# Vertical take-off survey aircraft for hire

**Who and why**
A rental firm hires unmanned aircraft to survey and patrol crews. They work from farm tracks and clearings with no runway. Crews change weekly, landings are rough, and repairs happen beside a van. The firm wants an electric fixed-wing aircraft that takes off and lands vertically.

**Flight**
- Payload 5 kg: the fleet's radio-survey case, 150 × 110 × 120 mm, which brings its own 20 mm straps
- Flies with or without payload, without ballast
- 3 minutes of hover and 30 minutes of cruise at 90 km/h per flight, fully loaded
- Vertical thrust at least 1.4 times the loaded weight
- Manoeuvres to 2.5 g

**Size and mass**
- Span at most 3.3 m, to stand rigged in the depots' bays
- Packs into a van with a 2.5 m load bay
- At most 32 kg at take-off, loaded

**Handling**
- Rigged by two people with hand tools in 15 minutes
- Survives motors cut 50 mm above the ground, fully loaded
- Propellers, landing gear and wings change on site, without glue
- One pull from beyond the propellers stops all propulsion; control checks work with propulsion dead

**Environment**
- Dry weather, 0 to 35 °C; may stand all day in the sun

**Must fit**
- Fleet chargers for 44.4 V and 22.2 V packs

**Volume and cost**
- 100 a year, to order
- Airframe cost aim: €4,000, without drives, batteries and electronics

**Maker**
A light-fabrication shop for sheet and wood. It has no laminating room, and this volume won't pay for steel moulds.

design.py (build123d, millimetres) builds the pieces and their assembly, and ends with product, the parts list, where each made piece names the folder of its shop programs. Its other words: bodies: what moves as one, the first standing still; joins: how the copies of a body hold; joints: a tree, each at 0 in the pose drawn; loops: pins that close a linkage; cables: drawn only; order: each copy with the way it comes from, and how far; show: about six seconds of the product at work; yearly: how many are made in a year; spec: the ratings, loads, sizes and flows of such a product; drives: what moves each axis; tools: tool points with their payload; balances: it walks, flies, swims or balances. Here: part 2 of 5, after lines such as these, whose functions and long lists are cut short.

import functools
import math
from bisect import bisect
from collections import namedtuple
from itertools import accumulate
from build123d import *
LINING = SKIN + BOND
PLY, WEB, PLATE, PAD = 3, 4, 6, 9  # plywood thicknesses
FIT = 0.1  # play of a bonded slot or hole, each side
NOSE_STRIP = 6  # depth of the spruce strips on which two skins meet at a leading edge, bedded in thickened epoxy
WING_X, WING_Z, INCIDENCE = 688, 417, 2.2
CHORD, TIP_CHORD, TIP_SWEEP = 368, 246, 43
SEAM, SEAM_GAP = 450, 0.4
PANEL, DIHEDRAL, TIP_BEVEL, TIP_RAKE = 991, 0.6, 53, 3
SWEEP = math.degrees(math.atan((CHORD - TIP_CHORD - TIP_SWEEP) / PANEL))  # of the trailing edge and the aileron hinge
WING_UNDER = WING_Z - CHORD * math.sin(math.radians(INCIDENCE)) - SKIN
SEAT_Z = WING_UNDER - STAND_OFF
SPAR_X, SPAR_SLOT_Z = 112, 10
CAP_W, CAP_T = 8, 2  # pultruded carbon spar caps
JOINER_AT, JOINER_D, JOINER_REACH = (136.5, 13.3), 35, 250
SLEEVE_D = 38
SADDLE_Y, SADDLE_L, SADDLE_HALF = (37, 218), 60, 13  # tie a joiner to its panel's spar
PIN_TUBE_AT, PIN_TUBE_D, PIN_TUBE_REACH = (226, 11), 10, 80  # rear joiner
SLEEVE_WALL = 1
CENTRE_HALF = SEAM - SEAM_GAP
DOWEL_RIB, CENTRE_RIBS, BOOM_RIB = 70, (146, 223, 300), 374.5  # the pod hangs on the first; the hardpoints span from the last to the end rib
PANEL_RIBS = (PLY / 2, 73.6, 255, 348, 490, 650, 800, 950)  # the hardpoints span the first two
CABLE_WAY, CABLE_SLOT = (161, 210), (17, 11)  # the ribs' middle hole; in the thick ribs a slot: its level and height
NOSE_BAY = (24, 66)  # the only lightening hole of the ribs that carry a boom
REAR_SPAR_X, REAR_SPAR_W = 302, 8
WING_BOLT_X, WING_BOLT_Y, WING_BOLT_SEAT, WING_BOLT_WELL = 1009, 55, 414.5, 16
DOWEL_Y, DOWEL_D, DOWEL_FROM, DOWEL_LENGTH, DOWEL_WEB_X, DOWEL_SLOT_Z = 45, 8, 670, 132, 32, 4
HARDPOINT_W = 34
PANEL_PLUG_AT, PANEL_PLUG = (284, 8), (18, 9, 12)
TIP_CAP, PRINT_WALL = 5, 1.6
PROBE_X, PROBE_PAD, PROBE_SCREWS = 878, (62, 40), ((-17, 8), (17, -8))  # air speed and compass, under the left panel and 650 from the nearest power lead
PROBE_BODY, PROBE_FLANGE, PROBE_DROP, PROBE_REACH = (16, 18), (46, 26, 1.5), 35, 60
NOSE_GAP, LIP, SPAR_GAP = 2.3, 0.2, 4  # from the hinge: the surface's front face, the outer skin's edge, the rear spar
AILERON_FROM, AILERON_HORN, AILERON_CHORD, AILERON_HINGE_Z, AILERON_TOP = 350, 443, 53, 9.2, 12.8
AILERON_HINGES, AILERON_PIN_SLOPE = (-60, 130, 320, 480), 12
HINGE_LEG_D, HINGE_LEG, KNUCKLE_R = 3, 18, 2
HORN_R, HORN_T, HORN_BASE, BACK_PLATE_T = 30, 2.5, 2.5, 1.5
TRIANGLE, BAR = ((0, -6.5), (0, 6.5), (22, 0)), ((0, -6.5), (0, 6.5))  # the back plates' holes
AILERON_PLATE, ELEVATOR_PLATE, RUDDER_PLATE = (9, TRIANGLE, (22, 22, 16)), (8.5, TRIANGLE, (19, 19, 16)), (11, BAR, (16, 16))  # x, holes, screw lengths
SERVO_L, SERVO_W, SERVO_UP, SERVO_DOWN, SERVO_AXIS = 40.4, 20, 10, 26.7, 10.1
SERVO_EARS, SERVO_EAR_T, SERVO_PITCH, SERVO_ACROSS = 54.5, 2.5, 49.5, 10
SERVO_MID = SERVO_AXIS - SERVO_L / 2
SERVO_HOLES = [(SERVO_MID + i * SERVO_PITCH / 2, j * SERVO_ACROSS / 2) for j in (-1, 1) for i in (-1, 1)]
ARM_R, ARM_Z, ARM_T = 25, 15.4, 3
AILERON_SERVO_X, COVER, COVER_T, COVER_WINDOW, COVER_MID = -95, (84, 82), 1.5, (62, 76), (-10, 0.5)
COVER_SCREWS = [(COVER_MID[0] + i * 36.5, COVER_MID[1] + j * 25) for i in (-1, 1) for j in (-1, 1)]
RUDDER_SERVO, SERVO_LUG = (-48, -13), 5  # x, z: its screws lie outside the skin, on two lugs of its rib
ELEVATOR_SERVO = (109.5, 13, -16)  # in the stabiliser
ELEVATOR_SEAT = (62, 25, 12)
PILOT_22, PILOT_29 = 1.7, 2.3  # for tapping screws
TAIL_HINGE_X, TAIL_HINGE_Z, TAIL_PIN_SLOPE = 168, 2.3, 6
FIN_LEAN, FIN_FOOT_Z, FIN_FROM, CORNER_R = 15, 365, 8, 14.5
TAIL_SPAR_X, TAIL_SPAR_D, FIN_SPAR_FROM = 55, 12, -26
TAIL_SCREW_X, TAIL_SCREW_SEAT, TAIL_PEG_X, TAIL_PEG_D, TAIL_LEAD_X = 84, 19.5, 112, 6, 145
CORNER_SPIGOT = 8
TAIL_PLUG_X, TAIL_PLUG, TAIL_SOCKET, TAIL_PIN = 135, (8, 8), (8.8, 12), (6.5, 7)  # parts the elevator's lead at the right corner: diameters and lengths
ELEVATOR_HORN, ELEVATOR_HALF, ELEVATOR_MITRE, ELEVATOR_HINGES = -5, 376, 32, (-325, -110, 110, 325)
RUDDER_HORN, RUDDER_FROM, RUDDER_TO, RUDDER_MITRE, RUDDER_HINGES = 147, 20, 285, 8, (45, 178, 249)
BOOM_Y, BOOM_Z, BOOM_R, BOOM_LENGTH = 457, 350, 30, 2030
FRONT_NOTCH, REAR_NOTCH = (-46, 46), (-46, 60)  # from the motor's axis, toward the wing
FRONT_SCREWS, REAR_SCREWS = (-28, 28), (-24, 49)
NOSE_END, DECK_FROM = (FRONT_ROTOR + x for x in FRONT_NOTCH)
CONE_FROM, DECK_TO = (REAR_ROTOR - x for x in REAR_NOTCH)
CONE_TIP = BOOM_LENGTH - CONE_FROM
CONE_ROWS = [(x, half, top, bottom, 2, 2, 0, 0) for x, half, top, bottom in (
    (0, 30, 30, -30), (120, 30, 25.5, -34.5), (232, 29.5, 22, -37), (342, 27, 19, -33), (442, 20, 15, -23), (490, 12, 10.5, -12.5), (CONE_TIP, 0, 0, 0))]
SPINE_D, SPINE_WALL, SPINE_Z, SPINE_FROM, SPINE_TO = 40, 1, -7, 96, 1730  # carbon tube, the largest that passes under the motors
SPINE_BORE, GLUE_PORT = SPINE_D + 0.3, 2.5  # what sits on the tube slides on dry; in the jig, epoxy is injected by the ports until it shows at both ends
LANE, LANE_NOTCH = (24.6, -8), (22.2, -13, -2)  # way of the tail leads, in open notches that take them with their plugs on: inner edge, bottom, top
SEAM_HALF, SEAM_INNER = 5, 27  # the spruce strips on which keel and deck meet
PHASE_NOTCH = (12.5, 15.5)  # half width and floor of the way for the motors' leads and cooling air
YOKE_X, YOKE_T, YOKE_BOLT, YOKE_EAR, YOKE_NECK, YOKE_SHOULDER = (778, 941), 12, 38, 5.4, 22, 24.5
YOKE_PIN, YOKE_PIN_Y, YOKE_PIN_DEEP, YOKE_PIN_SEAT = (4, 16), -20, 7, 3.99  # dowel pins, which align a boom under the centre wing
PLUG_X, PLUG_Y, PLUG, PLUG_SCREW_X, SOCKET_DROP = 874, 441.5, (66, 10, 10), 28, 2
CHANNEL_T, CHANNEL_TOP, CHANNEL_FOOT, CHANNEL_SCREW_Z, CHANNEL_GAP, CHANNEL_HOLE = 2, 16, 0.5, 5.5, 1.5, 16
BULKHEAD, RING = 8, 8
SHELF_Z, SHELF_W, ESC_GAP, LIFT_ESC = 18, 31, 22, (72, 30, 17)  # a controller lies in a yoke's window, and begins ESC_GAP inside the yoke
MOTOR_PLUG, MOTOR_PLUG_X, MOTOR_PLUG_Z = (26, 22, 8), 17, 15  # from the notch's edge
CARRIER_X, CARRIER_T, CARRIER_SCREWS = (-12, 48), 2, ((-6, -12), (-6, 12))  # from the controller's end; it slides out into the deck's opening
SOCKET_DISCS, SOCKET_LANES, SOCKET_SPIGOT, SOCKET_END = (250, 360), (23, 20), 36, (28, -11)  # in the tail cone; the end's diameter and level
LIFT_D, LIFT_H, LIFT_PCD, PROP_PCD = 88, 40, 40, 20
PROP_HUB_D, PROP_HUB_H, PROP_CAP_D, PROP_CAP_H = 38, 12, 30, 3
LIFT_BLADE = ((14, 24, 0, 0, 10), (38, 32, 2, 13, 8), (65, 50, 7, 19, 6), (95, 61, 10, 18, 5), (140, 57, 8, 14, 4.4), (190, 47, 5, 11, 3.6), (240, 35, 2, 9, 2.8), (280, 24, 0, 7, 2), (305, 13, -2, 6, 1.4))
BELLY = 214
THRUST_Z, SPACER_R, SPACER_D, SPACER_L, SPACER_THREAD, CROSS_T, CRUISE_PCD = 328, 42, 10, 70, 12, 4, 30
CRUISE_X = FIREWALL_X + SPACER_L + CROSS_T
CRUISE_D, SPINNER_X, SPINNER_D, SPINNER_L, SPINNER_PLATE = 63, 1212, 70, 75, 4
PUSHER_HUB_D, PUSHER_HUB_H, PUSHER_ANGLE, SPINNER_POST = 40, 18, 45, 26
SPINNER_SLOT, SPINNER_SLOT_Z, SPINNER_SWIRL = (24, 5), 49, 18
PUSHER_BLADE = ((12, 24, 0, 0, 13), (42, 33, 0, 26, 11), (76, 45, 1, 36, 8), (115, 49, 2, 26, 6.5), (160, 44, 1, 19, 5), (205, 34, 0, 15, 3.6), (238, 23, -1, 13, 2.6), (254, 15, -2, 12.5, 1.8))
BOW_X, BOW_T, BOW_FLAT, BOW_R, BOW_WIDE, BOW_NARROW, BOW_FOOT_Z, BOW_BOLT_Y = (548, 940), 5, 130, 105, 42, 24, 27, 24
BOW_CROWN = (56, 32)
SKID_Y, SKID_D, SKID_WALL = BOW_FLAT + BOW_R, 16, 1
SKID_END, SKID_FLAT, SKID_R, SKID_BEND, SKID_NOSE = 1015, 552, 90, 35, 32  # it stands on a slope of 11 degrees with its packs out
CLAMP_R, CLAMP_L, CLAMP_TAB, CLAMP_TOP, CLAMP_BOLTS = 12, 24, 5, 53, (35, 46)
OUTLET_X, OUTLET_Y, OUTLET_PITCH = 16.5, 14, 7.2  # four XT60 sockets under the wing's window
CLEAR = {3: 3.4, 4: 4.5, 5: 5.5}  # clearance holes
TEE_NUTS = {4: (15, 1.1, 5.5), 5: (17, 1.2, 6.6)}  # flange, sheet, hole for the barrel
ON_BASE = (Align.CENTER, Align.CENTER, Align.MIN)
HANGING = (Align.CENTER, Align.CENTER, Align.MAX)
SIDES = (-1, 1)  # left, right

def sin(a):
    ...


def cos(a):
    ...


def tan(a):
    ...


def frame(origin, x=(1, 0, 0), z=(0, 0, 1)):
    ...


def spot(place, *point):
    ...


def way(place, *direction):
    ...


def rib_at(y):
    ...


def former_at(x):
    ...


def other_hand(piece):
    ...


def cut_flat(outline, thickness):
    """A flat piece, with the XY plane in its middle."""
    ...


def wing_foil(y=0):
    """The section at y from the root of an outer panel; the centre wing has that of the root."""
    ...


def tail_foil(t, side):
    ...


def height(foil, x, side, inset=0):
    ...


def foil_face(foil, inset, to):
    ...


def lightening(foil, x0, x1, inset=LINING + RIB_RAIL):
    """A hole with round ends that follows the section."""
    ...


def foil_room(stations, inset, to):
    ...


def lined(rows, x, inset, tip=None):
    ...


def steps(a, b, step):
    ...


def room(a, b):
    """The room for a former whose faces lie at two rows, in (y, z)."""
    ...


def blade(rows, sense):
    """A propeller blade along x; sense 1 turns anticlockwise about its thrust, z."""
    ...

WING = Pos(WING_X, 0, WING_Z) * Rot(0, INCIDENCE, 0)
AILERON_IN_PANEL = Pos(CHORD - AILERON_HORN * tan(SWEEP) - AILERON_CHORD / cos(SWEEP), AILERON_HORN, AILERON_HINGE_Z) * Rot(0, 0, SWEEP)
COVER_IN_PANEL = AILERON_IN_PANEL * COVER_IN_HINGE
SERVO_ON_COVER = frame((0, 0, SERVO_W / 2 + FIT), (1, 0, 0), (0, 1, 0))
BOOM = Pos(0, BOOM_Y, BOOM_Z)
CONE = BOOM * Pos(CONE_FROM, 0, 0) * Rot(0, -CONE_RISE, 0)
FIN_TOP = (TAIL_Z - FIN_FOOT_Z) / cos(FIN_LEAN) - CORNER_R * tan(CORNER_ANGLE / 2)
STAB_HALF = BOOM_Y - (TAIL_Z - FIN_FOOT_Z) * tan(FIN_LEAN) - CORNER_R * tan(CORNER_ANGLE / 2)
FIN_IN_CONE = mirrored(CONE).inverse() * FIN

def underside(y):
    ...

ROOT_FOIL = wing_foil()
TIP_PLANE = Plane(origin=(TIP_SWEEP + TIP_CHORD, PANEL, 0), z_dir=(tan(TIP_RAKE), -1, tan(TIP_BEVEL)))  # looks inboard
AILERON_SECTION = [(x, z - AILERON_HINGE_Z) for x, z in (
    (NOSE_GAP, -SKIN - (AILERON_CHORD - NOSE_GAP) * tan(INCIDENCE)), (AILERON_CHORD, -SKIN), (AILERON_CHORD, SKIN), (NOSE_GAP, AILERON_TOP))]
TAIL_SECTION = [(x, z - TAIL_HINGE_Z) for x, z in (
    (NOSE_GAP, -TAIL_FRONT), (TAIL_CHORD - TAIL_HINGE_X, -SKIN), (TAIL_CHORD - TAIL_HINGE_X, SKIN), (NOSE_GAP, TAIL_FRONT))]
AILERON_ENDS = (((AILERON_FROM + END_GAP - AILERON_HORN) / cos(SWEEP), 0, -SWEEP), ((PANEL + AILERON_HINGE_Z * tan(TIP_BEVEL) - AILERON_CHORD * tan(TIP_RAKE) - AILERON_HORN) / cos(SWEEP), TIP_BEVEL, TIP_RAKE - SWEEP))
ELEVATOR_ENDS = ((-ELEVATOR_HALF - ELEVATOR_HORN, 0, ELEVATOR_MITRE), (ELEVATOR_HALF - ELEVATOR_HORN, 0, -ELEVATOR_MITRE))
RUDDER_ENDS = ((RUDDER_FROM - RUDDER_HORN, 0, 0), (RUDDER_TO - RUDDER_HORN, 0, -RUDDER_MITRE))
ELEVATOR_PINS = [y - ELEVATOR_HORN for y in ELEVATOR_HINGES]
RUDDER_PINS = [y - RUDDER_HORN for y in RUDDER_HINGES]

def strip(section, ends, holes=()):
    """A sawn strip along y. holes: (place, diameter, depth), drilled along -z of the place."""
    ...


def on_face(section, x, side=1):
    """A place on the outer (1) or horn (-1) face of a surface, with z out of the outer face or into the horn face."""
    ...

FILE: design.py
def surface_holes(section, pins, slope, plate):
    hinges = [(frame((0, y, 0), (0, 1, 0), (-cos(slope), 0, sin(slope))), HINGE_LEG_D + FIT, HINGE_LEG + 1) for y in pins]
    return hinges + [(on_face(section, plate[0]) * Pos(x, y, 1), 2.5, 18) for x, y in plate[1]]


AILERON_STRIP = (AILERON_SECTION, AILERON_ENDS, surface_holes(AILERON_SECTION, AILERON_HINGES, AILERON_PIN_SLOPE, AILERON_PLATE))
ELEVATOR_STRIP = (TAIL_SECTION, ELEVATOR_ENDS, surface_holes(TAIL_SECTION, ELEVATOR_PINS, TAIL_PIN_SLOPE, ELEVATOR_PLATE))
RUDDER_STRIP = (TAIL_SECTION, RUDDER_ENDS, surface_holes(TAIL_SECTION, RUDDER_PINS, TAIL_PIN_SLOPE, RUDDER_PLATE))


def make_right_aileron():
    return strip(*AILERON_STRIP)


def make_left_aileron():
    return other_hand(make_right_aileron())


def make_elevator():
    return strip(*ELEVATOR_STRIP)


def make_left_rudder():
    return strip(*RUDDER_STRIP)


def make_right_rudder():
    return other_hand(make_left_rudder())


# ======================================================================== Landing gear
BOW_TOP = BELLY - BOW_T / 2 - FIT  # of the middle line


def bow_width(z):
    return BOW_NARROW + (BOW_WIDE - BOW_NARROW) * (z - BOW_FOOT_Z) / (BOW_TOP - BOW_FOOT_Z)


def bow_crown():
    """In plan: the wider middle of a bow."""
    wide, reach = BOW_CROWN
    edge = [(BOW_WIDE / 2 - 1, -BOW_FLAT), (wide / 2, -reach), (wide / 2, reach), (BOW_WIDE / 2 - 1, BOW_FLAT)]
    return edge + [(-x, y) for x, y in edge[::-1]]


def make_bow():
    with BuildPart() as bow:
        for grow, mode in ((BOW_T / 2, Mode.ADD), (-BOW_T / 2, Mode.SUBTRACT)):
            with BuildSketch(Plane.YZ) as arch:
                with Locations((0, BOW_TOP + grow)):
                    Rectangle(2 * (SKID_Y + grow), BOW_TOP + grow - BOW_FOOT_Z, align=(Align.CENTER, Align.MAX))
                fillet(arch.vertices().group_by(Axis.Y)[-1], BOW_R + grow)
            extrude(amount=BOW_WIDE, both=True, mode=mode)
        with BuildSketch(Plane.XZ):
            Polygon(*[(side * bow_width(z) / 2, z) for side, z in ((-1, BOW_FOOT_Z), (1, BOW_FOOT_Z), (1, BELLY), (-1, BELLY))], align=None)
        extrude(amount=SKID_Y + BOW_T, both=True, mode=Mode.INTERSECT)
        with BuildSketch(Plane.XY.offset(BOW_TOP - BOW_T / 2)):
            Polygon(*bow_crown(), align=None)
        extrude(amount=BOW_T)
        with Locations(*[(0, side * BOW_BOLT_Y, BELLY) for side in SIDES]):
            Hole(CLEAR[5] / 2, 2 * BOW_T)
        with Locations(*[frame((0, 0, z), z=(0, 1, 0)) for z in CLAMP_BOLTS]):
            Hole(CLEAR[4] / 2)
    return bow.part


SKID_TIP = Pos(SKID_FLAT, 0, SKID_R) * Rot(0, -SKID_BEND, 0) * Pos(SKID_NOSE, 0, -SKID_R)  # x along the tube


def make_skid():
    """From its rear end along x."""
    with BuildPart() as skid:
        with BuildLine(Plane.XZ) as path:
            Line((0, 0), (SKID_FLAT, 0))
            JernArc((SKID_FLAT, 0), (1, 0), SKID_R, SKID_BEND)
            Line((SKID_FLAT + SKID_R * sin(SKID_BEND), SKID_R * (1 - cos(SKID_BEND))), tuple(SKID_TIP.position)[::2])
        with BuildSketch(Plane.YZ):
            Circle(SKID_D / 2)
            Circle(SKID_D / 2 - SKID_WALL, mode=Mode.SUBTRACT)
        sweep(path=path.wire())
    return skid.part


def clamp_outline():
    """In the plane across the skid: x outward, y up."""
    with BuildSketch() as side:
        Circle(CLAMP_R)
        with Locations((BOW_T / 2, 0)):
            Rectangle(CLAMP_TAB, CLAMP_TOP - CLAMP_R, align=(Align.MIN, Align.MIN))
        fillet(side.vertices().filter_by(lambda v: 0 < v.Y < CLAMP_R), 3.2)
        fillet(side.vertices().group_by(Axis.Y)[-1], 1)
        Circle(SKID_D / 2 + FIT / 2, mode=Mode.SUBTRACT)
    return side.sketch


def make_skid_clamp():
    with BuildPart() as clamp:
        add(cut_flat(clamp_outline(), CLAMP_L))
        with Locations(*[frame((CLAMP_R, z - CLAMP_R, 0), (0, 1, 0), (1, 0, 0)) for z in CLAMP_BOLTS]):
            Hole(CLEAR[4] / 2)
        with Locations(frame((CLAMP_R, 0, 0), (0, 1, 0), (1, 0, 0))):
            Hole(2, CLAMP_R)  # M4 set screw
    return clamp.part


# ======================================================================== Propulsion
def make_channel(notch, screws):
    """The bright seat of a lift motor; origin under the motor, on the boom's axis."""
    with BuildPart() as channel:
        for grow, mode in ((CHANNEL_T, Mode.ADD), (0, Mode.SUBTRACT)):
            with BuildSketch(Plane.YZ.offset(notch[0] + CHANNEL_GAP)) as section:
                with Locations((0, CHANNEL_FOOT)):
                    Rectangle(2 * (BOOM_R + grow), CHANNEL_TOP - CHANNEL_T + grow - CHANNEL_FOOT, align=(Align.CENTER, Align.MIN))
                fillet(section.vertices().group_by(Axis.Y)[-1], CHANNEL_T + grow)
            extrude(amount=notch[1] - notch[0] - 2 * CHANNEL_GAP, mode=mode)
        with Locations((0, 0, CHANNEL_TOP)):
            Hole(CHANNEL_HOLE / 2)
            with PolarLocations(LIFT_PCD / 2, 4, 45):
                Hole(CLEAR[4] / 2)
        with Locations(*[frame((x, 0, CHANNEL_SCREW_Z), z=(0, 1, 0)) for x in screws]):
            Hole(CLEAR[3] / 2)
    return channel.part


def make_front_channel():
    return make_channel(FRONT_NOTCH, FRONT_SCREWS)


def make_rear_channel():
    return make_channel(REAR_NOTCH, REAR_SCREWS)


def turned(*profile):
    """A solid of revolution about z from (r, z) corners."""
    with BuildPart() as solid:
        with BuildSketch(Plane.XZ):
            Polygon(*profile, align=None)
        revolve(axis=Axis.Z)
    return solid.part


def wound_stator(bore, outside, low, high, teeth):
    with BuildPart() as stator:
        with BuildSketch(Plane.XY.offset(low)):
            Circle(outside / 2 - 11)
            with PolarLocations(outside / 2 - 6.5, teeth):
                Rectangle(12, 0.62 * math.pi * (outside - 13) / teeth)
            Circle(bore / 2, mode=Mode.SUBTRACT)
        extrude(amount=high - low)
    return stator.part


def make_lift_motor_base():
    with BuildPart() as base:
        add(turned((6, 0), (38, 0), (40, 2), (40, 7), (26, 7), (26, 10), (22, 10), (22, 22), (14, 22), (14, 29), (11, 29), (11, 23), (9, 23), (9, 10), (11, 10), (11, 4), (6, 4)))
        with Locations(Rot(180, 0, 0)):
            with PolarLocations(LIFT_PCD / 2, 4, 45):
                Hole(2, 8)
    return base.part


def make_lift_motor_stator():
    return wound_stator(44, 78, 10, 27, 18)


def make_lift_motor_bearing():
    """6900, shielded."""
    return turned((5, 0), (11, 0), (11, 6), (5, 6))


def make_lift_motor_bell():
    """Bell, magnets and shaft."""
    with BuildPart() as bell:
        r = LIFT_D / 2
        add(turned((0, 2.5), (5.5, 2.5), (5.5, 3.9), (4.98, 3.9), (4.98, 29.1), (7, 29.1), (7, 33), (20, 33), (r - 4, 29), (r - 4, 8), (r, 8), (r, 29), (r - 3, 32), (21, 38), (19, LIFT_H), (4, LIFT_H), (4, LIFT_H + 8), (0, LIFT_H + 8)))
        with Locations((0, 0, 28)):
            with PolarLocations(r - 3, 10):
                Box(12, 19, 6, mode=Mode.SUBTRACT)  # cooling slots round the shoulder
        with Locations((0, 0, LIFT_H)):
            with PolarLocations(PROP_PCD / 2, 4, 45):
                Hole(1.5, 6.5)
    return bell.part


def propeller(rows, sense, hub_d, hub_h):
    with BuildPart() as prop:
        Cylinder(hub_d / 2, hub_h, rotation=(0, 0, 90), align=ON_BASE)
        with Locations((0, 0, hub_h / 2)):
            with PolarLocations(0, 2):
                add(blade(rows, sense))
        Cylinder(4.05, 3 * hub_h, mode=Mode.SUBTRACT)
    return prop.part


def lift_propeller(sense):
    with BuildPart() as prop:
        add(propeller(LIFT_BLADE, sense, PROP_HUB_D, PROP_HUB_H))
        with PolarLocations(PROP_PCD / 2, 4, 45):
            Hole(1.6)
    return prop.part


def make_anticlockwise_propeller():
    return lift_propeller(1)


def make_clockwise_propeller():
    return lift_propeller(-1)


def make_propeller_cap():
    with BuildPart() as cap:
        Cylinder(PROP_CAP_D / 2, PROP_CAP_H, align=ON_BASE)
        chamfer(cap.edges().sort_by(Axis.Z)[-1], 1)
        Hole(2)
        with PolarLocations(PROP_PCD / 2, 4, 45):
            Hole(1.6)
    return cap.part


def make_pusher_propeller():
    """Left-handed: it turns anticlockwise seen from behind, so its drag tightens its nut."""
    return propeller(PUSHER_BLADE, -1, PUSHER_HUB_D, PUSHER_HUB_H)


def make_spinner_plate():
    with BuildPart() as plate:
        add(turned((4.05, 0), (SPINNER_D / 2, 0), (SPINNER_D / 2, 2), (SPINNER_D / 2 - 2.2, 2), (SPINNER_D / 2 - 2.2, SPINNER_PLATE), (4.05, SPINNER_PLATE)))
        with Locations(*[(0, side * SPINNER_POST, SPINNER_PLATE) for side in SIDES]):
            Cylinder(3.5, 8, align=ON_BASE)
        with Locations(*[(0, side * SPINNER_POST, SPINNER_PLATE + 8) for side in SIDES]):
            Hole(1.5, 10)
    return plate.part


def make_spinner():
    def ogive(inset):
        r, nose, tip = SPINNER_D / 2 - inset, 4 - inset / 2, SPINNER_L - 1.5 * inset
        with BuildPart() as cone:
            with BuildSketch(Plane.XZ):
                with BuildLine():
                    flank = Spline((r, 2), (r - 3.5, 28), (r - 15, 54 - inset / 2), (nose, tip - nose * tan(22.5)), tangents=((0, 1), (-1, 1)))
                    TangentArc(flank @ 1, (0, tip), tangent=flank % 1)
                    Polyline((0, tip), (0, 2), (r, 2))
                make_face()
            revolve(axis=Axis.Z)
        return cone.part

    posts = [(0, side * SPINNER_POST, SPINNER_PLATE + 8) for side in SIDES]
    with BuildPart() as spinner:
        add(ogive(0))
        add(ogive(2), mode=Mode.SUBTRACT)
        with Locations(*posts):
            Cylinder(4.8, 40, align=ON_BASE)
        add(ogive(0), mode=Mode.INTERSECT)
        with Locations(*posts):
            Hole(1.6, 5)
            Cylinder(1.6, 5, align=ON_BASE, mode=Mode.SUBTRACT)
            with Locations((0, 0, 4)):
                Cylinder(3.1, 50, align=ON_BASE, mode=Mode.SUBTRACT)
        with BuildSketch(Plane.YZ):  # for the blades
            with Locations((0, 0)):
                RectangleRounded(36, 2 * (SPINNER_PLATE + PUSHER_HUB_H + 1), 5)
        extrude(amount=SPINNER_D, both=True, mode=Mode.SUBTRACT)
        for angle in range(0, 360, 60):  # cooling slots
            with BuildSketch(Plane.YZ.rotated((0, 0, angle)).offset(SPINNER_SLOT[1])):
                with Locations((0, SPINNER_SLOT_Z)):
                    SlotOverall(*SPINNER_SLOT, rotation=90 + SPINNER_SWIRL)
            extrude(amount=SPINNER_D, mode=Mode.SUBTRACT)
    return spinner.part


def make_cruise_motor_base():
    with BuildPart() as base:
        add(turned((5, 0), (27, 0), (30, 3), (30, 8), (12, 8), (12, 50), (5.05, 50), (5.05, 3), (5, 3)))
        with Locations(Rot(180, 0, 0)):
            with PolarLocations(CRUISE_PCD / 2, 4):
                Hole(2, 7.5)
    return base.part


def make_cruise_motor_stator():
    return wound_stator(24, 53, 8, 50, 12)


def make_cruise_motor_bell():
    """Bell, magnets and shaft, with the knurled propeller driver and its M8 stud."""
    r, seat = CRUISE_D / 2, SPINNER_X - CRUISE_X
    with BuildPart() as bell:
        add(turned((0, 1), (4.97, 1), (4.97, 50.2), (8, 50.2), (8, 54), (r - 4, 54), (r - 4, 9), (r, 9), (r, 54), (r - 5, 60), (11, 60), (11, seat - 6), (15, seat - 4), (15, seat), (4, seat), (4, seat + 35), (3.2, seat + 36), (0, seat + 36)))
        with Locations((0, 0, 57)):
            with PolarLocations(19.5, 6):
                Cylinder(5, 8, mode=Mode.SUBTRACT)
    return bell.part


# ======================================================================== Inside the wing
PANEL_SPAR_END = PANEL_RIBS[-1] + PLY / 2
CENTRE_END_RIB = CENTRE_HALF - PLY / 2
HARDPOINT_Y = (SEAM + SEAM_GAP + PLY + 2 * FIT - BOOM_Y - YOKE_BOLT, CENTRE_HALF - PLY - FIT - BOOM_Y + YOKE_BOLT)  # its ends, from the bolt


def cut_out(*shapes):
    for shape in shapes:
        add(shape, mode=Mode.SUBTRACT)


def box_at(x0, x1, y0, y1, radius=0):
    """A rectangle for a sketch, by its edges."""
    wire = Wire.make_polygon([(x0, y0), (x1, y0), (x1, y1), (x0, y1)])
    face = Face(wire)
    return face.fillet_2d(radius, face.vertices()) if radius else face


def centred(half, low, high, radius=0):
    return box_at(-half, half, low, high, radius)


def disc_at(x, y, d):
    return Face(Wire.make_circle(d / 2, Plane((x, y, 0))))


def cap_z(y, side):
    """The outer face of a spar cap, at y in an outer panel."""
    root, tip = (side * min(side * height(wing_foil(at), SPAR_X + k * CAP_W / 2, side, LINING) for k in SIDES) for at in (0, PANEL))
    return root + (tip - root) * y / PANEL


def ahead_of_hinge(y, gap):
    """x of the line that runs so far ahead of the aileron's hinge."""
    return AILERON_IN_PANEL.position.X - (y - AILERON_HORN) * tan(SWEEP) - gap / cos(SWEEP)


def rib_blank(foil, to):
    """A section between the nose strip and x = to."""
    return foil_face(foil, LINING, to) - box_at(-1, foil(0, 1)[0] + NOSE_STRIP + FIT, -50, 50)


def wing_rib(y, to, ways, bays, thickness=PLY):
    """Slots over the spar web from above."""
    foil = wing_foil(y)
    with BuildSketch() as rib:
        add(rib_blank(foil, to))
        cut_out(box_at(SPAR_X - WEB / 2 - FIT, SPAR_X + WEB / 2 + FIT, -20, SPAR_SLOT_Z + FIT / 2))
        for side in SIDES:
            cut_out(box_at(SPAR_X - CAP_W / 2 - FIT, SPAR_X + CAP_W / 2 + FIT, cap_z(y, side) - side * (CAP_T + FIT), side * 50))
        cut_out(*ways, *[lightening(foil, *bay) for bay in bays if bay[1] - bay[0] > 25])
    return cut_flat(rib.sketch, thickness)


def plug_hole(x, z):
    return box_at(x - PANEL_PLUG[0] / 2 - FIT, x + PANEL_PLUG[0] / 2 + FIT, z - PANEL_PLUG[1] / 2 - FIT, z + PANEL_PLUG[1] / 2 + FIT)


def centre_rib(to, ways, bays, thickness=PLY):
    return wing_rib(0, to, [disc_at(*JOINER_AT, SLEEVE_D + 2 * FIT), *ways], bays, thickness)


def cable_slot():
    level, high = CABLE_SLOT
    return box_at(*CABLE_WAY, level - high / 2, level + high / 2, 4)


def rear_sleeve_hole():
    return disc_at(*PIN_TUBE_AT, PIN_TUBE_D + 2 * (SLEEVE_WALL + FIT))


def make_centre_rib():
    return centre_rib(REAR_SPAR_X - FIT, [], [(NOSE_BAY[0], SPAR_X - 12), CABLE_WAY, (CABLE_WAY[1] + 8, REAR_SPAR_X - 9)])


def make_dowel_rib():
    """Solid from the dowel web, which hooks into its slot, to the spar: 320 N at 2.5 g bend it with 16 MPa."""
    slot = box_at(DOWEL_WEB_X - PLATE / 2 - FIT, DOWEL_WEB_X + PLATE / 2 + FIT, DOWEL_SLOT_Z, 50)
    return centre_rib(REAR_SPAR_X - FIT, [slot, cable_slot()], [(REAR_SPAR_X - 50, REAR_SPAR_X - 12)], PLATE)


def make_boom_rib():
    """With the end rib, it leads a boom's moment from the hardpoints into the torque tube."""
    return centre_rib(REAR_SPAR_X - FIT, [cable_slot(), rear_sleeve_hole(), plug_hole(*PANEL_PLUG_AT)], [NOSE_BAY], PLATE)


def make_centre_end_rib():
    return centre_rib(CHORD - 15, [rear_sleeve_hole(), plug_hole(*PANEL_PLUG_AT)], [NOSE_BAY])


def panel_rib(number):
    y = PANEL_RIBS[number]
    outer, drop = y + PLY / 2, y * tan(DIHEDRAL)  # the joiners run straight on from the centre wing
    to = ahead_of_hinge(outer, SPAR_GAP + REAR_SPAR_W + FIT)
    joiners = [disc_at(x, z - drop, d + FIT) for (x, z), d in ((JOINER_AT, JOINER_D), (PIN_TUBE_AT, PIN_TUBE_D))]
    if number == 0:
        return wing_rib(outer, CHORD - 15, joiners + [plug_hole(*PANEL_PLUG_AT)], [NOSE_BAY])
    if number == 1:
        return wing_rib(outer, to, joiners + [disc_at(PANEL_PLUG_AT[0] - 4, PANEL_PLUG_AT[1], 10)], [NOSE_BAY])
    middle = (SPAR_X + to) / 2
    return wing_rib(outer, to, [], [(TIP_SWEEP * y / PANEL + NOSE_BAY[0], SPAR_X - 12), (SPAR_X + 12, middle - 4), (middle + 4, to - 9)])


def make_root_rib():
    return panel_rib(0)


def make_second_rib():
    return panel_rib(1)


def make_third_rib():
    return panel_rib(2)


def make_fourth_rib():
    return panel_rib(3)


def make_fifth_rib():
    return panel_rib(4)


def make_sixth_rib():
    return panel_rib(5)


def make_seventh_rib():
    return panel_rib(6)


def make_tip_rib():
    return panel_rib(7)


def make_aileron_riblet():
    """Closes the wing beside the aileron's inner end."""
    y = PANEL_RIBS[3]
    foil = wing_foil(y + PLY / 2)
    with BuildSketch() as riblet:
        add(foil_face(foil, LINING, foil(1, 1)[0] - 15))
        cut_out(box_at(0, ahead_of_hinge(y - PLY / 2, SPAR_GAP - FIT), -50, 50))
    return cut_flat(riblet.sketch, PLY)


def spar_web(ends, ribs, ways):
    """In (y, z). ends: (y, y of the section there). ribs: (y, thickness)."""
    def edge(end, side):
        return end[0], cap_z(end[1], side) - side * (CAP_T + FIT / 2)

    with BuildSketch() as web:
        Polygon(edge(ends[0], -1), edge(ends[1], -1), edge(ends[1], 1), edge(ends[0], 1), align=None)
        cut_out(*[box_at(y - t / 2 - FIT, y + t / 2 + FIT, SPAR_SLOT_Z - FIT / 2, 50) for y, t in ribs], *ways)
    return cut_flat(web.sketch, WEB)


def dowel_holes(x):
    return [disc_at(side * DOWEL_Y, x * tan(INCIDENCE), DOWEL_D + 0.4) for side in SIDES]


def make_centre_spar_web():
    ribs = [(y, PLY) for y in (*CENTRE_RIBS, CENTRE_END_RIB)] + [(DOWEL_RIB, PLATE), (BOOM_RIB, PLATE)]
    return spar_web(((-CENTRE_HALF, 0), (CENTRE_HALF, 0)), [(side * y, t) for side in SIDES for y, t in ribs], dowel_holes(SPAR_X))


def make_panel_spar_web():
    return spar_web(((0, 0), (PANEL_SPAR_END, PANEL_SPAR_END)), [(y, PLY) for y in PANEL_RIBS], [])


def make_dowel_web():
    """Hooks over both dowel ribs."""
    half = DOWEL_RIB + 1.5 * PLATE
    with BuildSketch() as web:
        add(box_at(-half, half, *[height(wing_foil(), DOWEL_WEB_X - PLATE / 2, side, LINING) for side in SIDES]))
        cut_out(*dowel_holes(DOWEL_WEB_X), *[box_at(y - PLATE / 2 - FIT, y + PLATE / 2 + FIT, -20, DOWEL_SLOT_Z) for y in (-DOWEL_RIB, DOWEL_RIB)])
    return cut_flat(web.sketch, PLATE)

def make_joiner_saddle():
    """Bonded to the spar web and round the joiner's front; origin on the joiner's axis, which lies along z."""
    back, r = SPAR_X + WEB / 2 + FIT - JOINER_AT[0], (JOINER_D + FIT) / 2
    with BuildSketch() as section:
        add(box_at(back, -r / 2, -SADDLE_HALF, SADDLE_HALF))
        Circle(r, mode=Mode.SUBTRACT)
    return cut_flat(section.sketch, SADDLE_L)


def spar_section(front, height_at):
    return [(x, height_at(x, side)) for x, side in ((front, -1), (front + REAR_SPAR_W, -1), (front + REAR_SPAR_W, 1), (front, 1))]


def hinge_holes(pins):
    return [(frame((0, y, 0), (0, 1, 0), (1, 0, 0)), HINGE_LEG_D + FIT, SPAR_GAP + REAR_SPAR_W + 1) for y in pins]


def under_panel_skin(x, side):
    """The least room between the skins, all along a line at x from the aileron's hinge."""
    return side * min(side * height(wing_foil(y), ahead_of_hinge(y, -x), side, LINING) for y in steps(0, PANEL, 200)) - AILERON_HINGE_Z


def hinge_spar(ends, pins):
    """The rear spar of a tail surface, in the frame of its hinge."""
    section = spar_section(-SPAR_GAP - REAR_SPAR_W, lambda x, side: height(tail_foil, TAIL_HINGE_X + x, side, LINING) - TAIL_HINGE_Z)
    return section, [(y, 0, 0) for y in ends], hinge_holes(pins)


CENTRE_SPAR_STRIP = (spar_section(REAR_SPAR_X, lambda x, side: height(wing_foil(), x, side, LINING)), [(side * (CENTRE_HALF - PLY - FIT), 0, 0) for side in SIDES], [])
AILERON_SPAR_ENDS = (((PLY + FIT - AILERON_HORN) / cos(SWEEP), 0, -SWEEP), (AILERON_ENDS[1][0] - (TIP_CAP + 0.3) / cos(TIP_BEVEL), *AILERON_ENDS[1][1:]))
AILERON_SPAR_STRIP = (spar_section(-SPAR_GAP - REAR_SPAR_W, under_panel_skin), AILERON_SPAR_ENDS, hinge_holes(AILERON_HINGES))
ELEVATOR_SPAR_STRIP = hinge_spar([side * (STAB_HALF - FIT) - ELEVATOR_HORN for side in SIDES], ELEVATOR_PINS)
RUDDER_SPAR_STRIP = hinge_spar((FIN_FROM - RUDDER_HORN, FIN_TOP - FIT - RUDDER_HORN), RUDDER_PINS)


def even_strip(section, length):
    """Square at both ends, with its origin halfway along."""
    return section, [(side * length / 2, 0, 0) for side in SIDES], []


def nose_section(foil):
    nose = foil(0, 1)[0]
    depths = (LINING + 0.3, NOSE_STRIP / 2, NOSE_STRIP)
    return [(x, height(foil, nose + x, side, LINING)) for side in SIDES for x in depths[::-side]]


NOSE_SWEEP = math.degrees(math.atan(TIP_SWEEP / PANEL))
CENTRE_NOSE_Y, PANEL_NOSE_Y, FIN_NOSE_Y = (DOWEL_Y + DOWEL_D, CENTRE_HALF), (0.5, PANEL_SPAR_END), (FIN_FROM, FIN_TOP - CORNER_SPIGOT - 0.5)
CENTRE_NOSE_STRIP, PANEL_NOSE_STRIP, FIN_NOSE_STRIP, STABILISER_NOSE_STRIP = (
    even_strip(nose_section(foil), y1 - y0)
    for foil, (y0, y1) in ((ROOT_FOIL, CENTRE_NOSE_Y), (wing_foil(PANEL_SPAR_END), PANEL_NOSE_Y), (tail_foil, FIN_NOSE_Y), (tail_foil, (FIT - STAB_HALF, STAB_HALF - FIT))))


def make_centre_nose_strip():
    return strip(*CENTRE_NOSE_STRIP)


def make_panel_nose_strip():
    return strip(*PANEL_NOSE_STRIP)


def make_fin_nose_strip():
    return strip(*FIN_NOSE_STRIP)


def make_stabiliser_nose_strip():
    return strip(*STABILISER_NOSE_STRIP)


def make_centre_rear_spar():
    return strip(*CENTRE_SPAR_STRIP)


def make_right_aileron_spar():
    return strip(*AILERON_SPAR_STRIP)


def make_left_aileron_spar():
    return other_hand(make_right_aileron_spar())


def make_elevator_spar():
    return strip(*ELEVATOR_SPAR_STRIP)


def make_left_rudder_spar():
    return strip(*RUDDER_SPAR_STRIP)


def make_right_rudder_spar():
    return other_hand(make_left_rudder_spar())


@functools.cache
def make_right_tip_cap():
    stations = [(y, wing_foil(y)) for y in (PANEL - 45, PANEL + 35)]
    hollow = foil_room(stations, LINING + PRINT_WALL, lambda y: ahead_of_hinge(y, SPAR_GAP + PRINT_WALL))
    with BuildPart() as cap:
        add(foil_room(stations, LINING, lambda y: ahead_of_hinge(y, SPAR_GAP)))
        split(bisect_by=TIP_PLANE, keep=Keep.TOP)
        split(bisect_by=TIP_PLANE.offset(TIP_CAP), keep=Keep.BOTTOM)
        cut_out(hollow.split(TIP_PLANE.offset(PRINT_WALL), Keep.TOP))
    return cap.part


def make_left_tip_cap():
    return other_hand(make_right_tip_cap())


def make_hardpoint():
    with BuildSketch() as pad:
        add(box_at(-HARDPOINT_W / 2, HARDPOINT_W / 2, *HARDPOINT_Y))
        Circle(TEE_NUTS[5][2] / 2, mode=Mode.SUBTRACT)
        cut_out(disc_at(0, YOKE_BOLT + YOKE_PIN_Y, YOKE_PIN[0] + FIT))
    return cut_flat(pad.sketch, PAD)


def make_probe_pad():
    with BuildSketch() as pad:
        Rectangle(*PROBE_PAD)
        cut_out(disc_at(0, 0, PROBE_BODY[0] + 1), *[disc_at(*at, 1.6) for at in PROBE_SCREWS])
    return cut_flat(pad.sketch, PAD)


def make_air_speed_probe():
    """Pitot-static tube on a mast; sensor and compass lie in the body, above the flange."""
    with BuildPart() as probe:
        Cylinder(PROBE_BODY[0] / 2, PROBE_BODY[1], align=ON_BASE)
        with BuildSketch():
            RectangleRounded(*PROBE_FLANGE[:2], 6)
            cut_out(*[disc_at(*at, 2.5) for at in PROBE_SCREWS])
        extrude(amount=-PROBE_FLANGE[2])
        with BuildSketch():
            SlotOverall(16, 6)
        extrude(amount=-PROBE_DROP - 4)
        with Locations(frame((-PROBE_REACH, 0, -PROBE_DROP), (0, 1, 0), (-1, 0, 0))):
            Cylinder(2, PROBE_REACH, align=HANGING)
            Hole(0.75, 10)
    return probe.part


def make_bolt_block():
    """Carries a wing bolt's pull from its washer to the seat."""
    bolt, front = WING.inverse() * Pos(WING_BOLT_X, 0, WING_BOLT_SEAT), REAR_SPAR_X + REAR_SPAR_W + FIT
    with BuildSketch() as side:
        add(foil_face(wing_foil(), LINING, front + 26))
        cut_out(box_at(-1, front, -50, 50))
    with BuildPart() as block:
        extrude(rib_at(-12) * side.sketch, amount=24, dir=(0, 1, 0))
        with Locations(bolt):
            Cylinder(WING_BOLT_WELL / 2 - 0.4, 6, align=HANGING)
            Cylinder(WING_BOLT_WELL / 2, 6, align=ON_BASE, mode=Mode.SUBTRACT)
            Hole(2.75, 20)
    return block.part


def make_tube(d, bore, length):
    """Bought to length, in carbon; along z."""
    with BuildPart() as tube:
        Cylinder(d / 2, length, align=ON_BASE)
        if bore:
            Hole(bore / 2)
        chamfer(tube.edges().filter_by(GeomType.CIRCLE), 0.35 if bore else 1)
    return tube.part


def make_spar_cap(length):
    with BuildPart() as cap:
        Box(CAP_W, CAP_T, length)
    return cap.part


def connector(size, pins, male, screw_d=0):
    """A keyed plug or socket: the mating face on z = 0, the body below. pins: (x, y, d)."""
    with BuildPart() as body:
        with BuildSketch():
            RectangleRounded(size[0], size[1], 3)
        extrude(amount=-size[2])
        for x, y, d in pins:
            with Locations((x, y)):
                if male:
                    add(turned((0, 0), (d / 2, 0), (d / 2, 6 - d / 4), (d / 4, 6), (0, 6)))
                else:
                    CounterSinkHole(d / 2 + FIT, d / 2 + 0.6, 7)
        if screw_d:
            with Locations(*PLUG_SCREWS):
                Hole(screw_d / 2)
    return body.part


POWER_POLES = [end * OUTLET_X + pole * OUTLET_PITCH / 2 for end in SIDES for pole in SIDES]  # front minus and plus, rear minus and plus
BOOM_PINS = [(x, 0, 4) for x in POWER_POLES] + [(x, y, 1) for x in (-6, -3, 0, 3, 6) for y in (-2, 2)]
PANEL_PINS = [(x, 0, 1.5) for x in (-6.5, -3.5, 6.5)] + [(x, y, 1) for x in (0, 3) for y in (-2, 2)]  # the servo's three poles, the probe's four
PLUG_SCREWS = [(side * PLUG_SCREW_X, 0) for side in SIDES]


def make_boom_plug():
    return connector(PLUG, BOOM_PINS, True, CLEAR[3])


def make_boom_socket():
    return connector(PLUG, BOOM_PINS, False, 3)


def make_panel_plug():
    return connector(PANEL_PLUG, PANEL_PINS, True)


def make_panel_socket():
    return connector(PANEL_PLUG, PANEL_PINS, False)


# ======================================================================== Inside the tail
TAIL_RIB_END = TAIL_HINGE_X - SPAR_GAP - REAR_SPAR_W - FIT
SEAT_RIBS = [ELEVATOR_SERVO[1] + side * (ELEVATOR_SEAT[1] / 2 + FIT + PLY / 2) for side in SIDES]


def tail_rib(thickness, *ways, lugs=()):
    with BuildSketch() as rib:
        add([rib_blank(tail_foil, TAIL_RIB_END), *lugs])
        cut_out(disc_at(TAIL_SPAR_X, 0, TAIL_SPAR_D + 2 * FIT), *ways)
    return cut_flat(rib.sketch, thickness)


def make_tail_rib():
    return tail_rib(PLY, *[lightening(tail_foil, *bay, LINING + 4) for bay in ((14, TAIL_SPAR_X - 12), (TAIL_SPAR_X + 12, TAIL_RIB_END - 6))])


def make_stabiliser_end_rib():
    return tail_rib(PAD, disc_at(TAIL_SCREW_X, 0, TEE_NUTS[4][2]), disc_at(TAIL_PEG_X, 0, TAIL_PEG_D + 3 * FIT), disc_at(TAIL_PLUG_X, 0, TAIL_SOCKET[0] + 2 * FIT))


def make_fin_servo_rib():
    x, z = TAIL_HINGE_X + RUDDER_SERVO[0], TAIL_HINGE_Z + RUDDER_SERVO[1]
    notch = box_at(x + SERVO_AXIS - SERVO_L - 0.3, x + SERVO_AXIS + 0.3, -30, z + SERVO_W / 2 + 0.3)
    screws = [(x + u, z - v) for u, v in SERVO_HOLES[2:]]
    lugs = [box_at(u - SERVO_LUG, u + SERVO_LUG, v - SERVO_LUG, 0, 2) for u, v in screws]
    return tail_rib(PAD, notch, disc_at(TAIL_LEAD_X, 0, TAIL_PLUG[0] + 0.8), *[disc_at(*at, 2) for at in screws], lugs=lugs)


def make_elevator_servo_seat():
    """In the frame of its servo."""
    with BuildPart() as seat:
        with BuildSketch():
            with Locations((SERVO_MID, 0)):
                RectangleRounded(*ELEVATOR_SEAT[:2], 1.5)
                Rectangle(SERVO_L + 0.5, SERVO_W + 0.5, mode=Mode.SUBTRACT)
            with Locations((SERVO_AXIS, 0)):  # for the lead
                Rectangle(5, 4, mode=Mode.SUBTRACT)
            with Locations(*SERVO_HOLES):
                Circle(PILOT_29 / 2, mode=Mode.SUBTRACT)
        extrude(amount=-ELEVATOR_SEAT[2])
    return seat.part


def make_tail_socket():
    """The mouth on z = 0."""
    with BuildPart() as socket:
        Cylinder(TAIL_SOCKET[0] / 2, TAIL_SOCKET[1], align=HANGING)
        Hole(TAIL_PIN[0] / 2, TAIL_PIN[1] + 0.5)
    return socket.part


def make_tail_plug():
    (d, length), (pin, deep) = TAIL_PLUG, TAIL_PIN
    return turned((0, -deep), (pin / 2 - 0.6, -deep), (pin / 2, 0.6 - deep), (pin / 2, 0), (d / 2, 0), (d / 2, length - 1), (d / 2 - 1, length), (0, length))


def cone_room(x):
    return former_at(x) * room(*[lined(CONE_ROWS, x + dx, LINING, CONE_TIP) for dx in (0, PLY)])


@functools.cache
def make_left_fin_socket():
    """Plugs into the end of the boom's tube and takes the fin's spar, in the tail cone's frame."""
    spine = CONE.inverse() * BOOM * Pos(0, 0, SPINE_Z) * former_at(SPINE_TO + FIT)
    spar = FIN_IN_CONE * frame((TAIL_SPAR_X, FIN_SPAR_FROM, 0), z=(0, 1, 0))
    rear, r, wall = former_at(SOCKET_DISCS[1] + PLY) * Pos(0, SOCKET_END[1]), SPINE_D / 2 - SPINE_WALL - FIT, 2
    with BuildPart() as socket:
        with Locations(spine):
            add(turned((0, -SOCKET_SPIGOT), (r - 0.6, -SOCKET_SPIGOT), (r, 0.6 - SOCKET_SPIGOT), (r, 0), (SPINE_D / 2, 0), (SPINE_D / 2, 3), (0, 3)))
        loft([spine * Pos(0, 0, 2) * disc_at(0, 0, 2 * r), rear * Pos(0, 0, -1) * disc_at(0, 0, SOCKET_END[0])])
        for x in SOCKET_DISCS:
            extrude(cone_room(x), amount=PLY, dir=(1, 0, 0))
        extrude(cone_room(SOCKET_DISCS[1]), amount=2, dir=(-1, 0, 0))
        extrude(FIN_IN_CONE * Pos(0, 0, -2) * box_at(5, 74, -16, FIN_FROM - 1), amount=4, dir=way(FIN_IN_CONE, 0, 0, 1))
        loft([spine * disc_at(0, 0, 2 * (r - wall)), rear * Pos(0, 0, 1) * disc_at(0, 0, SOCKET_END[0] - 2 * wall)], mode=Mode.SUBTRACT)
        with Locations(spine * Pos(0, 0, 1)):
            Cylinder(r - wall + FIT, SOCKET_SPIGOT + 2, align=HANGING, mode=Mode.SUBTRACT)
        extrude(FIN_IN_CONE * rib_at(FIN_FROM - FIT) * foil_face(tail_foil, LINING + 1, 68), amount=2.4, dir=way(FIN_IN_CONE, 0, -1, 0))
        with Locations(spar * Pos(0, 0, -PRINT_WALL)):
            Cylinder(TAIL_SPAR_D / 2 + 2, FIN_FROM - FIN_SPAR_FROM, align=ON_BASE)
        extrude(FIN_IN_CONE * rib_at(FIN_FROM - FIT) * box_at(0, TAIL_HINGE_X, -40, 40), amount=30, dir=way(FIN_IN_CONE, 0, 1, 0), mode=Mode.SUBTRACT)
        extrude(FIN_IN_CONE * rib_at(FIN_FROM - 2) * box_at(69, TAIL_HINGE_X, -40, 40), amount=3, dir=way(FIN_IN_CONE, 0, 1, 0), mode=Mode.SUBTRACT)
        with Locations(spar * Pos(0, 0, -FIT)):
            Cylinder(TAIL_SPAR_D / 2 + FIT, 50, align=ON_BASE, mode=Mode.SUBTRACT)
        for x, y in zip(SOCKET_DISCS, SOCKET_LANES):
            with BuildSketch(Plane.YZ.offset(x - PLY)):
                add(lane_notches(y - 3, *LANE_NOTCH[1:]))
            extrude(amount=3 * PLY, mode=Mode.SUBTRACT)
    return socket.part


def make_right_fin_socket():
    return other_hand(make_left_fin_socket())


# ======================================================================== Inside the booms
YOKE_TOP = SEAT_Z - BOOM_Z
YOKE_HALF = YOKE_BOLT + 8
YOKE_WINDOW = (SHELF_W / 2 + 3.5, SHELF_Z, 42)  # half width, bottom, top
SEAM_X = (DECK_FROM + RING + 0.5, DECK_TO - RING - 0.5)
BOOM_SEAM_STRIP = even_strip(
    [(SEAM_INNER, -SEAM_HALF), *[(math.sqrt((BOOM_R - LINING) ** 2 - z * z), z) for z in (-SEAM_HALF, -SEAM_HALF / 3, SEAM_HALF / 3, SEAM_HALF)], (SEAM_INNER, SEAM_HALF)], SEAM_X[1] - SEAM_X[0])


def yoke_top(y):
    return YOKE_TOP + underside(BOOM_Y + y) - WING_UNDER


def yoke_outline():
    """Across the right boom: the ears lie under the centre wing and the outer panel."""
    with BuildSketch() as yoke:
        ears = [[(side * y, yoke_top(side * y) - drop) for y, drop in ((YOKE_HALF, 0), (YOKE_HALF, YOKE_EAR), (YOKE_SHOULDER, YOKE_EAR))] for side in SIDES]
        with BuildLine():
            Polyline((YOKE_NECK, SPINE_Z), (YOKE_SHOULDER, SHELF_Z), *ears[1][::-1], (SEAM - BOOM_Y, YOKE_TOP), *ears[0], (-YOKE_SHOULDER, SHELF_Z), (-YOKE_NECK, SPINE_Z))
            ThreePointArc((-YOKE_NECK, SPINE_Z), (0, SPINE_Z - YOKE_NECK), (YOKE_NECK, SPINE_Z))
        make_face()
        fillet(yoke.vertices().filter_by(lambda v: abs(abs(v.X) - YOKE_SHOULDER) < 0.01), 3.2)
        fillet(yoke.vertices().filter_by(lambda v: abs(abs(v.X) - YOKE_HALF) < 0.01), 1)
        cut_out(disc_at(0, SPINE_Z, SPINE_BORE), centred(*YOKE_WINDOW, 3.3))
    return yoke.sketch


YOKE_PIN_HOLE = frame((YOKE_PIN_Y, YOKE_TOP, 0), z=(0, 1, 0))
YOKE_PORTS = [frame((side * (YOKE_NECK + 0.5), SPINE_Z - 2, 0), (0, 1, 0), (side, 0, 0)) for side in SIDES]


def make_yoke():
    with BuildPart() as yoke:
        add(cut_flat(yoke_outline(), YOKE_T))
        chamfer(yoke.edges().filter_by(GeomType.CIRCLE).filter_by(lambda edge: abs(2 * edge.radius - SPINE_BORE) < 0.01), 0.3)
        with Locations(YOKE_PIN_HOLE):
            Hole(YOKE_PIN_SEAT / 2, YOKE_PIN_DEEP + 0.5)
        with Locations(*YOKE_PORTS):
            Hole(GLUE_PORT / 2, 5)
        with Locations(*[frame((side * YOKE_BOLT, YOKE_TOP + 2, 0), z=(0, 1, 0)) for side in SIDES]):
            Hole(2.75, YOKE_EAR + 4)
    return yoke.part


def lane_notches(inner, bottom, top):
    return [box_at(*sorted((side * inner, side * (BOOM_R + 5))), bottom, top, 1.5) for side in SIDES]


def make_boom_former():
    with BuildSketch() as former:
        Circle(BOOM_R - LINING)
        cut_out(disc_at(0, SPINE_Z, SPINE_BORE), centred(*PHASE_NOTCH, BOOM_R + 5, 1.5), *lane_notches(*LANE_NOTCH[:2], SEAM_HALF + 0.5))
    return cut_flat(former.sketch, PLY)


def make_boom_seam_strip():
    return strip(*BOOM_SEAM_STRIP)


def motor_block(notch, screws):
    """Cradles the tube and carries the channel, the shells' ends and the motor's plug. Origin under the motor, x toward the wing."""
    r, start, length, rim = BOOM_R - LINING, notch[0] - RING, notch[1] - notch[0] + 2 * RING, 7
    with BuildPart() as block:
        with BuildSketch(Plane.YZ.offset(start)):  # the cradle, open above
            add(disc_at(0, SPINE_Z, SPINE_BORE + 2 * PRINT_WALL))
            cut_out(centred(r, rim, r))
        extrude(amount=length)
        for x, radius, wall_x, wall_top in ((start, r - FIT, notch[0] - 2.5, r), (notch[1], r, notch[1], MOTOR_PLUG_Z)):
            with BuildSketch(Plane.YZ.offset(x)):  # spigot ring
                Circle(radius)
                Circle(radius - PRINT_WALL, mode=Mode.SUBTRACT)
            extrude(amount=RING)
            with BuildSketch(Plane.YZ.offset(wall_x + 0.4)):
                Circle(radius - 0.8)
                cut_out(box_at(-r, r, wall_top, r + 1))
            extrude(amount=PRINT_WALL)
        for x in screws:  # bulkheads, each with two ears for the channel
            with BuildSketch(Plane.YZ.offset(x - 1.25)):
                Circle(r)
                cut_out(centred(r + 1, rim, r + 1))
            extrude(amount=2.5)
            with BuildSketch(Plane.YZ.offset(x - BULKHEAD / 2)):
                add(centred(BOOM_R - FIT / 2, 1, CHANNEL_TOP - CHANNEL_T - FIT / 2, CHANNEL_T + 0.2))
                cut_out(centred(SPINE_D / 2 - 4, rim, CHANNEL_TOP + 2))
            extrude(amount=BULKHEAD)
            with Locations(*[frame((x, side * BOOM_R, CHANNEL_SCREW_Z), z=(0, side, 0)) for side in SIDES]):
                Hole(2, 8)  # for M3 inserts
        with BuildSketch(Plane.XY.offset(MOTOR_PLUG_Z)):  # the plug's shelf
            add(box_at(notch[1] + 0.4, notch[1] + MOTOR_PLUG_X + 5, -7, 7))
        extrude(amount=-4)
        with BuildSketch(Plane.YZ.offset(start)):
            add(disc_at(0, SPINE_Z, SPINE_BORE))
        extrude(amount=length + MOTOR_PLUG_X, mode=Mode.SUBTRACT)
        with BuildSketch(Plane.YZ.offset(start)):
            add(lane_notches(*LANE_NOTCH))
        extrude(amount=length, mode=Mode.SUBTRACT)
        for x, sense in ((start, 1), (start + length, -1)):  # lead-in
            with Locations(frame((x, 0, SPINE_Z), (0, 1, 0), (sense, 0, 0))):
                Cone(SPINE_BORE / 2 + 0.4, SPINE_BORE / 2 - 0.1, 0.5, align=ON_BASE, mode=Mode.SUBTRACT)
        with Locations(*[(x, 0, -BOOM_R) for x in (notch[0] + 9, 0, notch[1] - 25)]):
            Cylinder(GLUE_PORT / 2, 8, mode=Mode.SUBTRACT)
    return block.part


def make_front_motor_block():
    return motor_block(FRONT_NOTCH, FRONT_SCREWS)


def make_rear_motor_block():
    return motor_block(REAR_NOTCH, REAR_SCREWS)


def controller(size, lugs):
    """A finned speed controller from x = 0, on z = 0."""
    length, width, high = size
    with BuildPart() as case:
        with BuildSketch():
            add(box_at(0, length, -width / 2, width / 2, 2))
        extrude(amount=high)
        with Locations((length / 2, 0, high)):
            with GridLocations(1, 4, 1, int(width / 4) - 1):
                Box(length, 2, 4, align=HANGING, mode=Mode.SUBTRACT)
        for x, y in lugs:
            with BuildSketch():
                add(box_at(x - 4 - 3 * (x > 0), x + 4 + 3 * (x < 0), y - 3, y + 3))
                cut_out(disc_at(x, y, 3.2))
            extrude(amount=2)
    return case.part


def make_lift_controller():
    return controller(LIFT_ESC, ())


def make_controller_carrier():
    """Leads the heat into the yoke. With the boom off the wing, two screws free it and it slides into the deck's opening."""
    with BuildSketch() as plate:
        add(box_at(*CARRIER_X, -SHELF_W / 2, SHELF_W / 2, 2))
        cut_out(*[disc_at(*at, 3.2) for at in CARRIER_SCREWS])
    return cut_flat(plate.sketch, CARRIER_T)


def make_controller_seat():
    """Bonded on the tube; takes the carrier's screws. In the carrier's frame."""
    with BuildPart() as seat:
        with BuildSketch(Plane.YZ.offset(CARRIER_X[0])):
            add(centred(SHELF_W / 2, -13, 0))
            cut_out(disc_at(0, SPINE_Z - SHELF_Z, SPINE_BORE))
        extrude(amount=-CARRIER_X[0])
        with Locations(*CARRIER_SCREWS):
            Hole(PILOT_29 / 2, 13)
    return seat.part


# ======================================================================== Servos, hinges and pushrods
def make_servo_case():
    with BuildPart() as case:
        with Locations((SERVO_MID, 0, -SERVO_DOWN)):
            Box(SERVO_L, SERVO_W, SERVO_UP + SERVO_DOWN, align=ON_BASE)
        fillet(case.edges().filter_by(Axis.Z), 1)
        with BuildSketch():
            with Locations((SERVO_MID, 0)):
                RectangleRounded(SERVO_EARS, SERVO_W, 1.6)
            with Locations(*SERVO_HOLES):
                Circle(2.2, mode=Mode.SUBTRACT)
        extrude(amount=SERVO_EAR_T)
        for x, d in ((0, 13), (-8, 10)):
            with Locations((x, 0, SERVO_UP)):
                Cylinder(d / 2, 1.6, align=ON_BASE)
        with Locations((0, 0, SERVO_UP + 1.6)):
            Hole(3, 2)
    return case.part


def make_servo_output():
    """The splined shaft with its aluminium arm and screw."""
    with BuildPart() as output:
        add(turned((0, SERVO_UP - 0.35), (2.95, SERVO_UP - 0.35), (2.95, SERVO_UP + 2.1), (4.5, SERVO_UP + 2.1), (4.5, ARM_Z + ARM_T), (2.7, ARM_Z + ARM_T), (2.7, ARM_Z + ARM_T + 1.5), (0, ARM_Z + ARM_T + 1.5)))
        with BuildSketch(Plane.XY.offset(ARM_Z)):
            Polygon((0, -4), (ARM_R, -3), (ARM_R, 3), (0, 4), align=None)
            with Locations((ARM_R, 0)):
                Circle(3)
                Circle(1.5, mode=Mode.SUBTRACT)
        extrude(amount=ARM_T)
    return output.part


def make_servo_frame():
    """Carries the cover from rib to rib."""
    def at_rib(x, y):
        a, b = (spot(COVER_IN_PANEL, x, along, PAD / 2).Y for along in (0, 1))
        return x, (y - a) / (b - a)

    inner, outer = PANEL_RIBS[3] + PLY / 2 + FIT, PANEL_RIBS[4] - PLY / 2 - FIT
    with BuildSketch() as ring:
        with Locations(COVER_MID):
            Rectangle(COVER[0] + 12, COVER[1] + 12)
            RectangleRounded(*COVER_WINDOW, 4, mode=Mode.SUBTRACT)
        for side in SIDES:
            x0, x1 = sorted(COVER_MID[0] + side * (COVER[0] / 2 + x) for x in (-2, 6))
            Polygon(at_rib(x0, inner), at_rib(x1, inner), at_rib(x1, outer), at_rib(x0, outer), align=None)
        cut_out(*[disc_at(*at, 1.6) for at in COVER_SCREWS])
    return cut_flat(ring.sketch, PAD)


@functools.cache
def make_right_servo_cover():
    """The aileron servo lies on it, screwed to two lugs, with its arm through the slot.."""
    with BuildPart() as cover:
        with BuildSketch():
            with Locations(COVER_MID):
                RectangleRounded(*COVER, 5)
            with Locations((0, ARM_Z + ARM_T / 2)):
                RectangleRounded(32, ARM_T + 2, 2, mode=Mode.SUBTRACT)
            with Locations(*COVER_SCREWS):
                Circle(1.25, mode=Mode.SUBTRACT)
        extrude(amount=-COVER_T)
        with Locations(*[(SERVO_MID + side * (SERVO_L / 2 + 4.7), -5, 0) for side in SIDES]):
            Box(8.8, 10, SERVO_W - 1, align=ON_BASE)
        with Locations(SERVO_ON_COVER):
            with Locations(*SERVO_HOLES):
                Hole(PILOT_29 / 2, 11)
    return cover.part


def make_left_servo_cover():
    return other_hand(make_right_servo_cover())


def make_hinge_fork():
    """The fixed half of a pin hinge; the pin lies on y."""
    with BuildPart() as fork:
        with Locations(frame((-KNUCKLE_R - 0.2, 0, 0), (0, 1, 0), (-1, 0, 0))):
            Cylinder(HINGE_LEG_D / 2, HINGE_LEG - KNUCKLE_R - 0.2, align=ON_BASE)
        for y in (-0.8, 1.8):
            with BuildSketch(Plane.XZ.offset(-y)):
                Circle(KNUCKLE_R)
                add(box_at(-KNUCKLE_R - 1.5, 0, -1, 1))
            extrude(amount=1)
        with Locations(Rot(90, 0, 0)):
            Cylinder(0.5, 3)
    return fork.part


def make_hinge_eye():
    with BuildPart() as eye:
        with Locations(frame((KNUCKLE_R + 0.2, 0, 0), (0, 1, 0), (1, 0, 0))):
            Cylinder(HINGE_LEG_D / 2, HINGE_LEG - KNUCKLE_R - 0.2, align=ON_BASE)
        with BuildSketch(Plane.XZ.offset(-0.75)):
            Circle(KNUCKLE_R)
            add(box_at(0, KNUCKLE_R + 1.5, -1, 1))
            Circle(0.55, mode=Mode.SUBTRACT)
        extrude(amount=1.5)
    return eye.part


def plate_outline(holes, radius):
    if len(holes) == 2:
        return box_at(-radius - 2, radius + 2, holes[0][1] - radius, holes[1][1] + radius, 1.5)
    return Face(Wire.make_polygon([holes[0], holes[2], holes[1]]).offset_2d(radius))


def back_plate(holes):
    with BuildSketch() as plate:
        add(plate_outline(holes, 3.2))
        cut_out(*[disc_at(x, y, 2.5) for x, y in holes])
    return cut_flat(plate.sketch, BACK_PLATE_T)


def make_horn_plate():
    return back_plate(TRIANGLE)


def make_rudder_horn_plate():
    return back_plate(BAR)
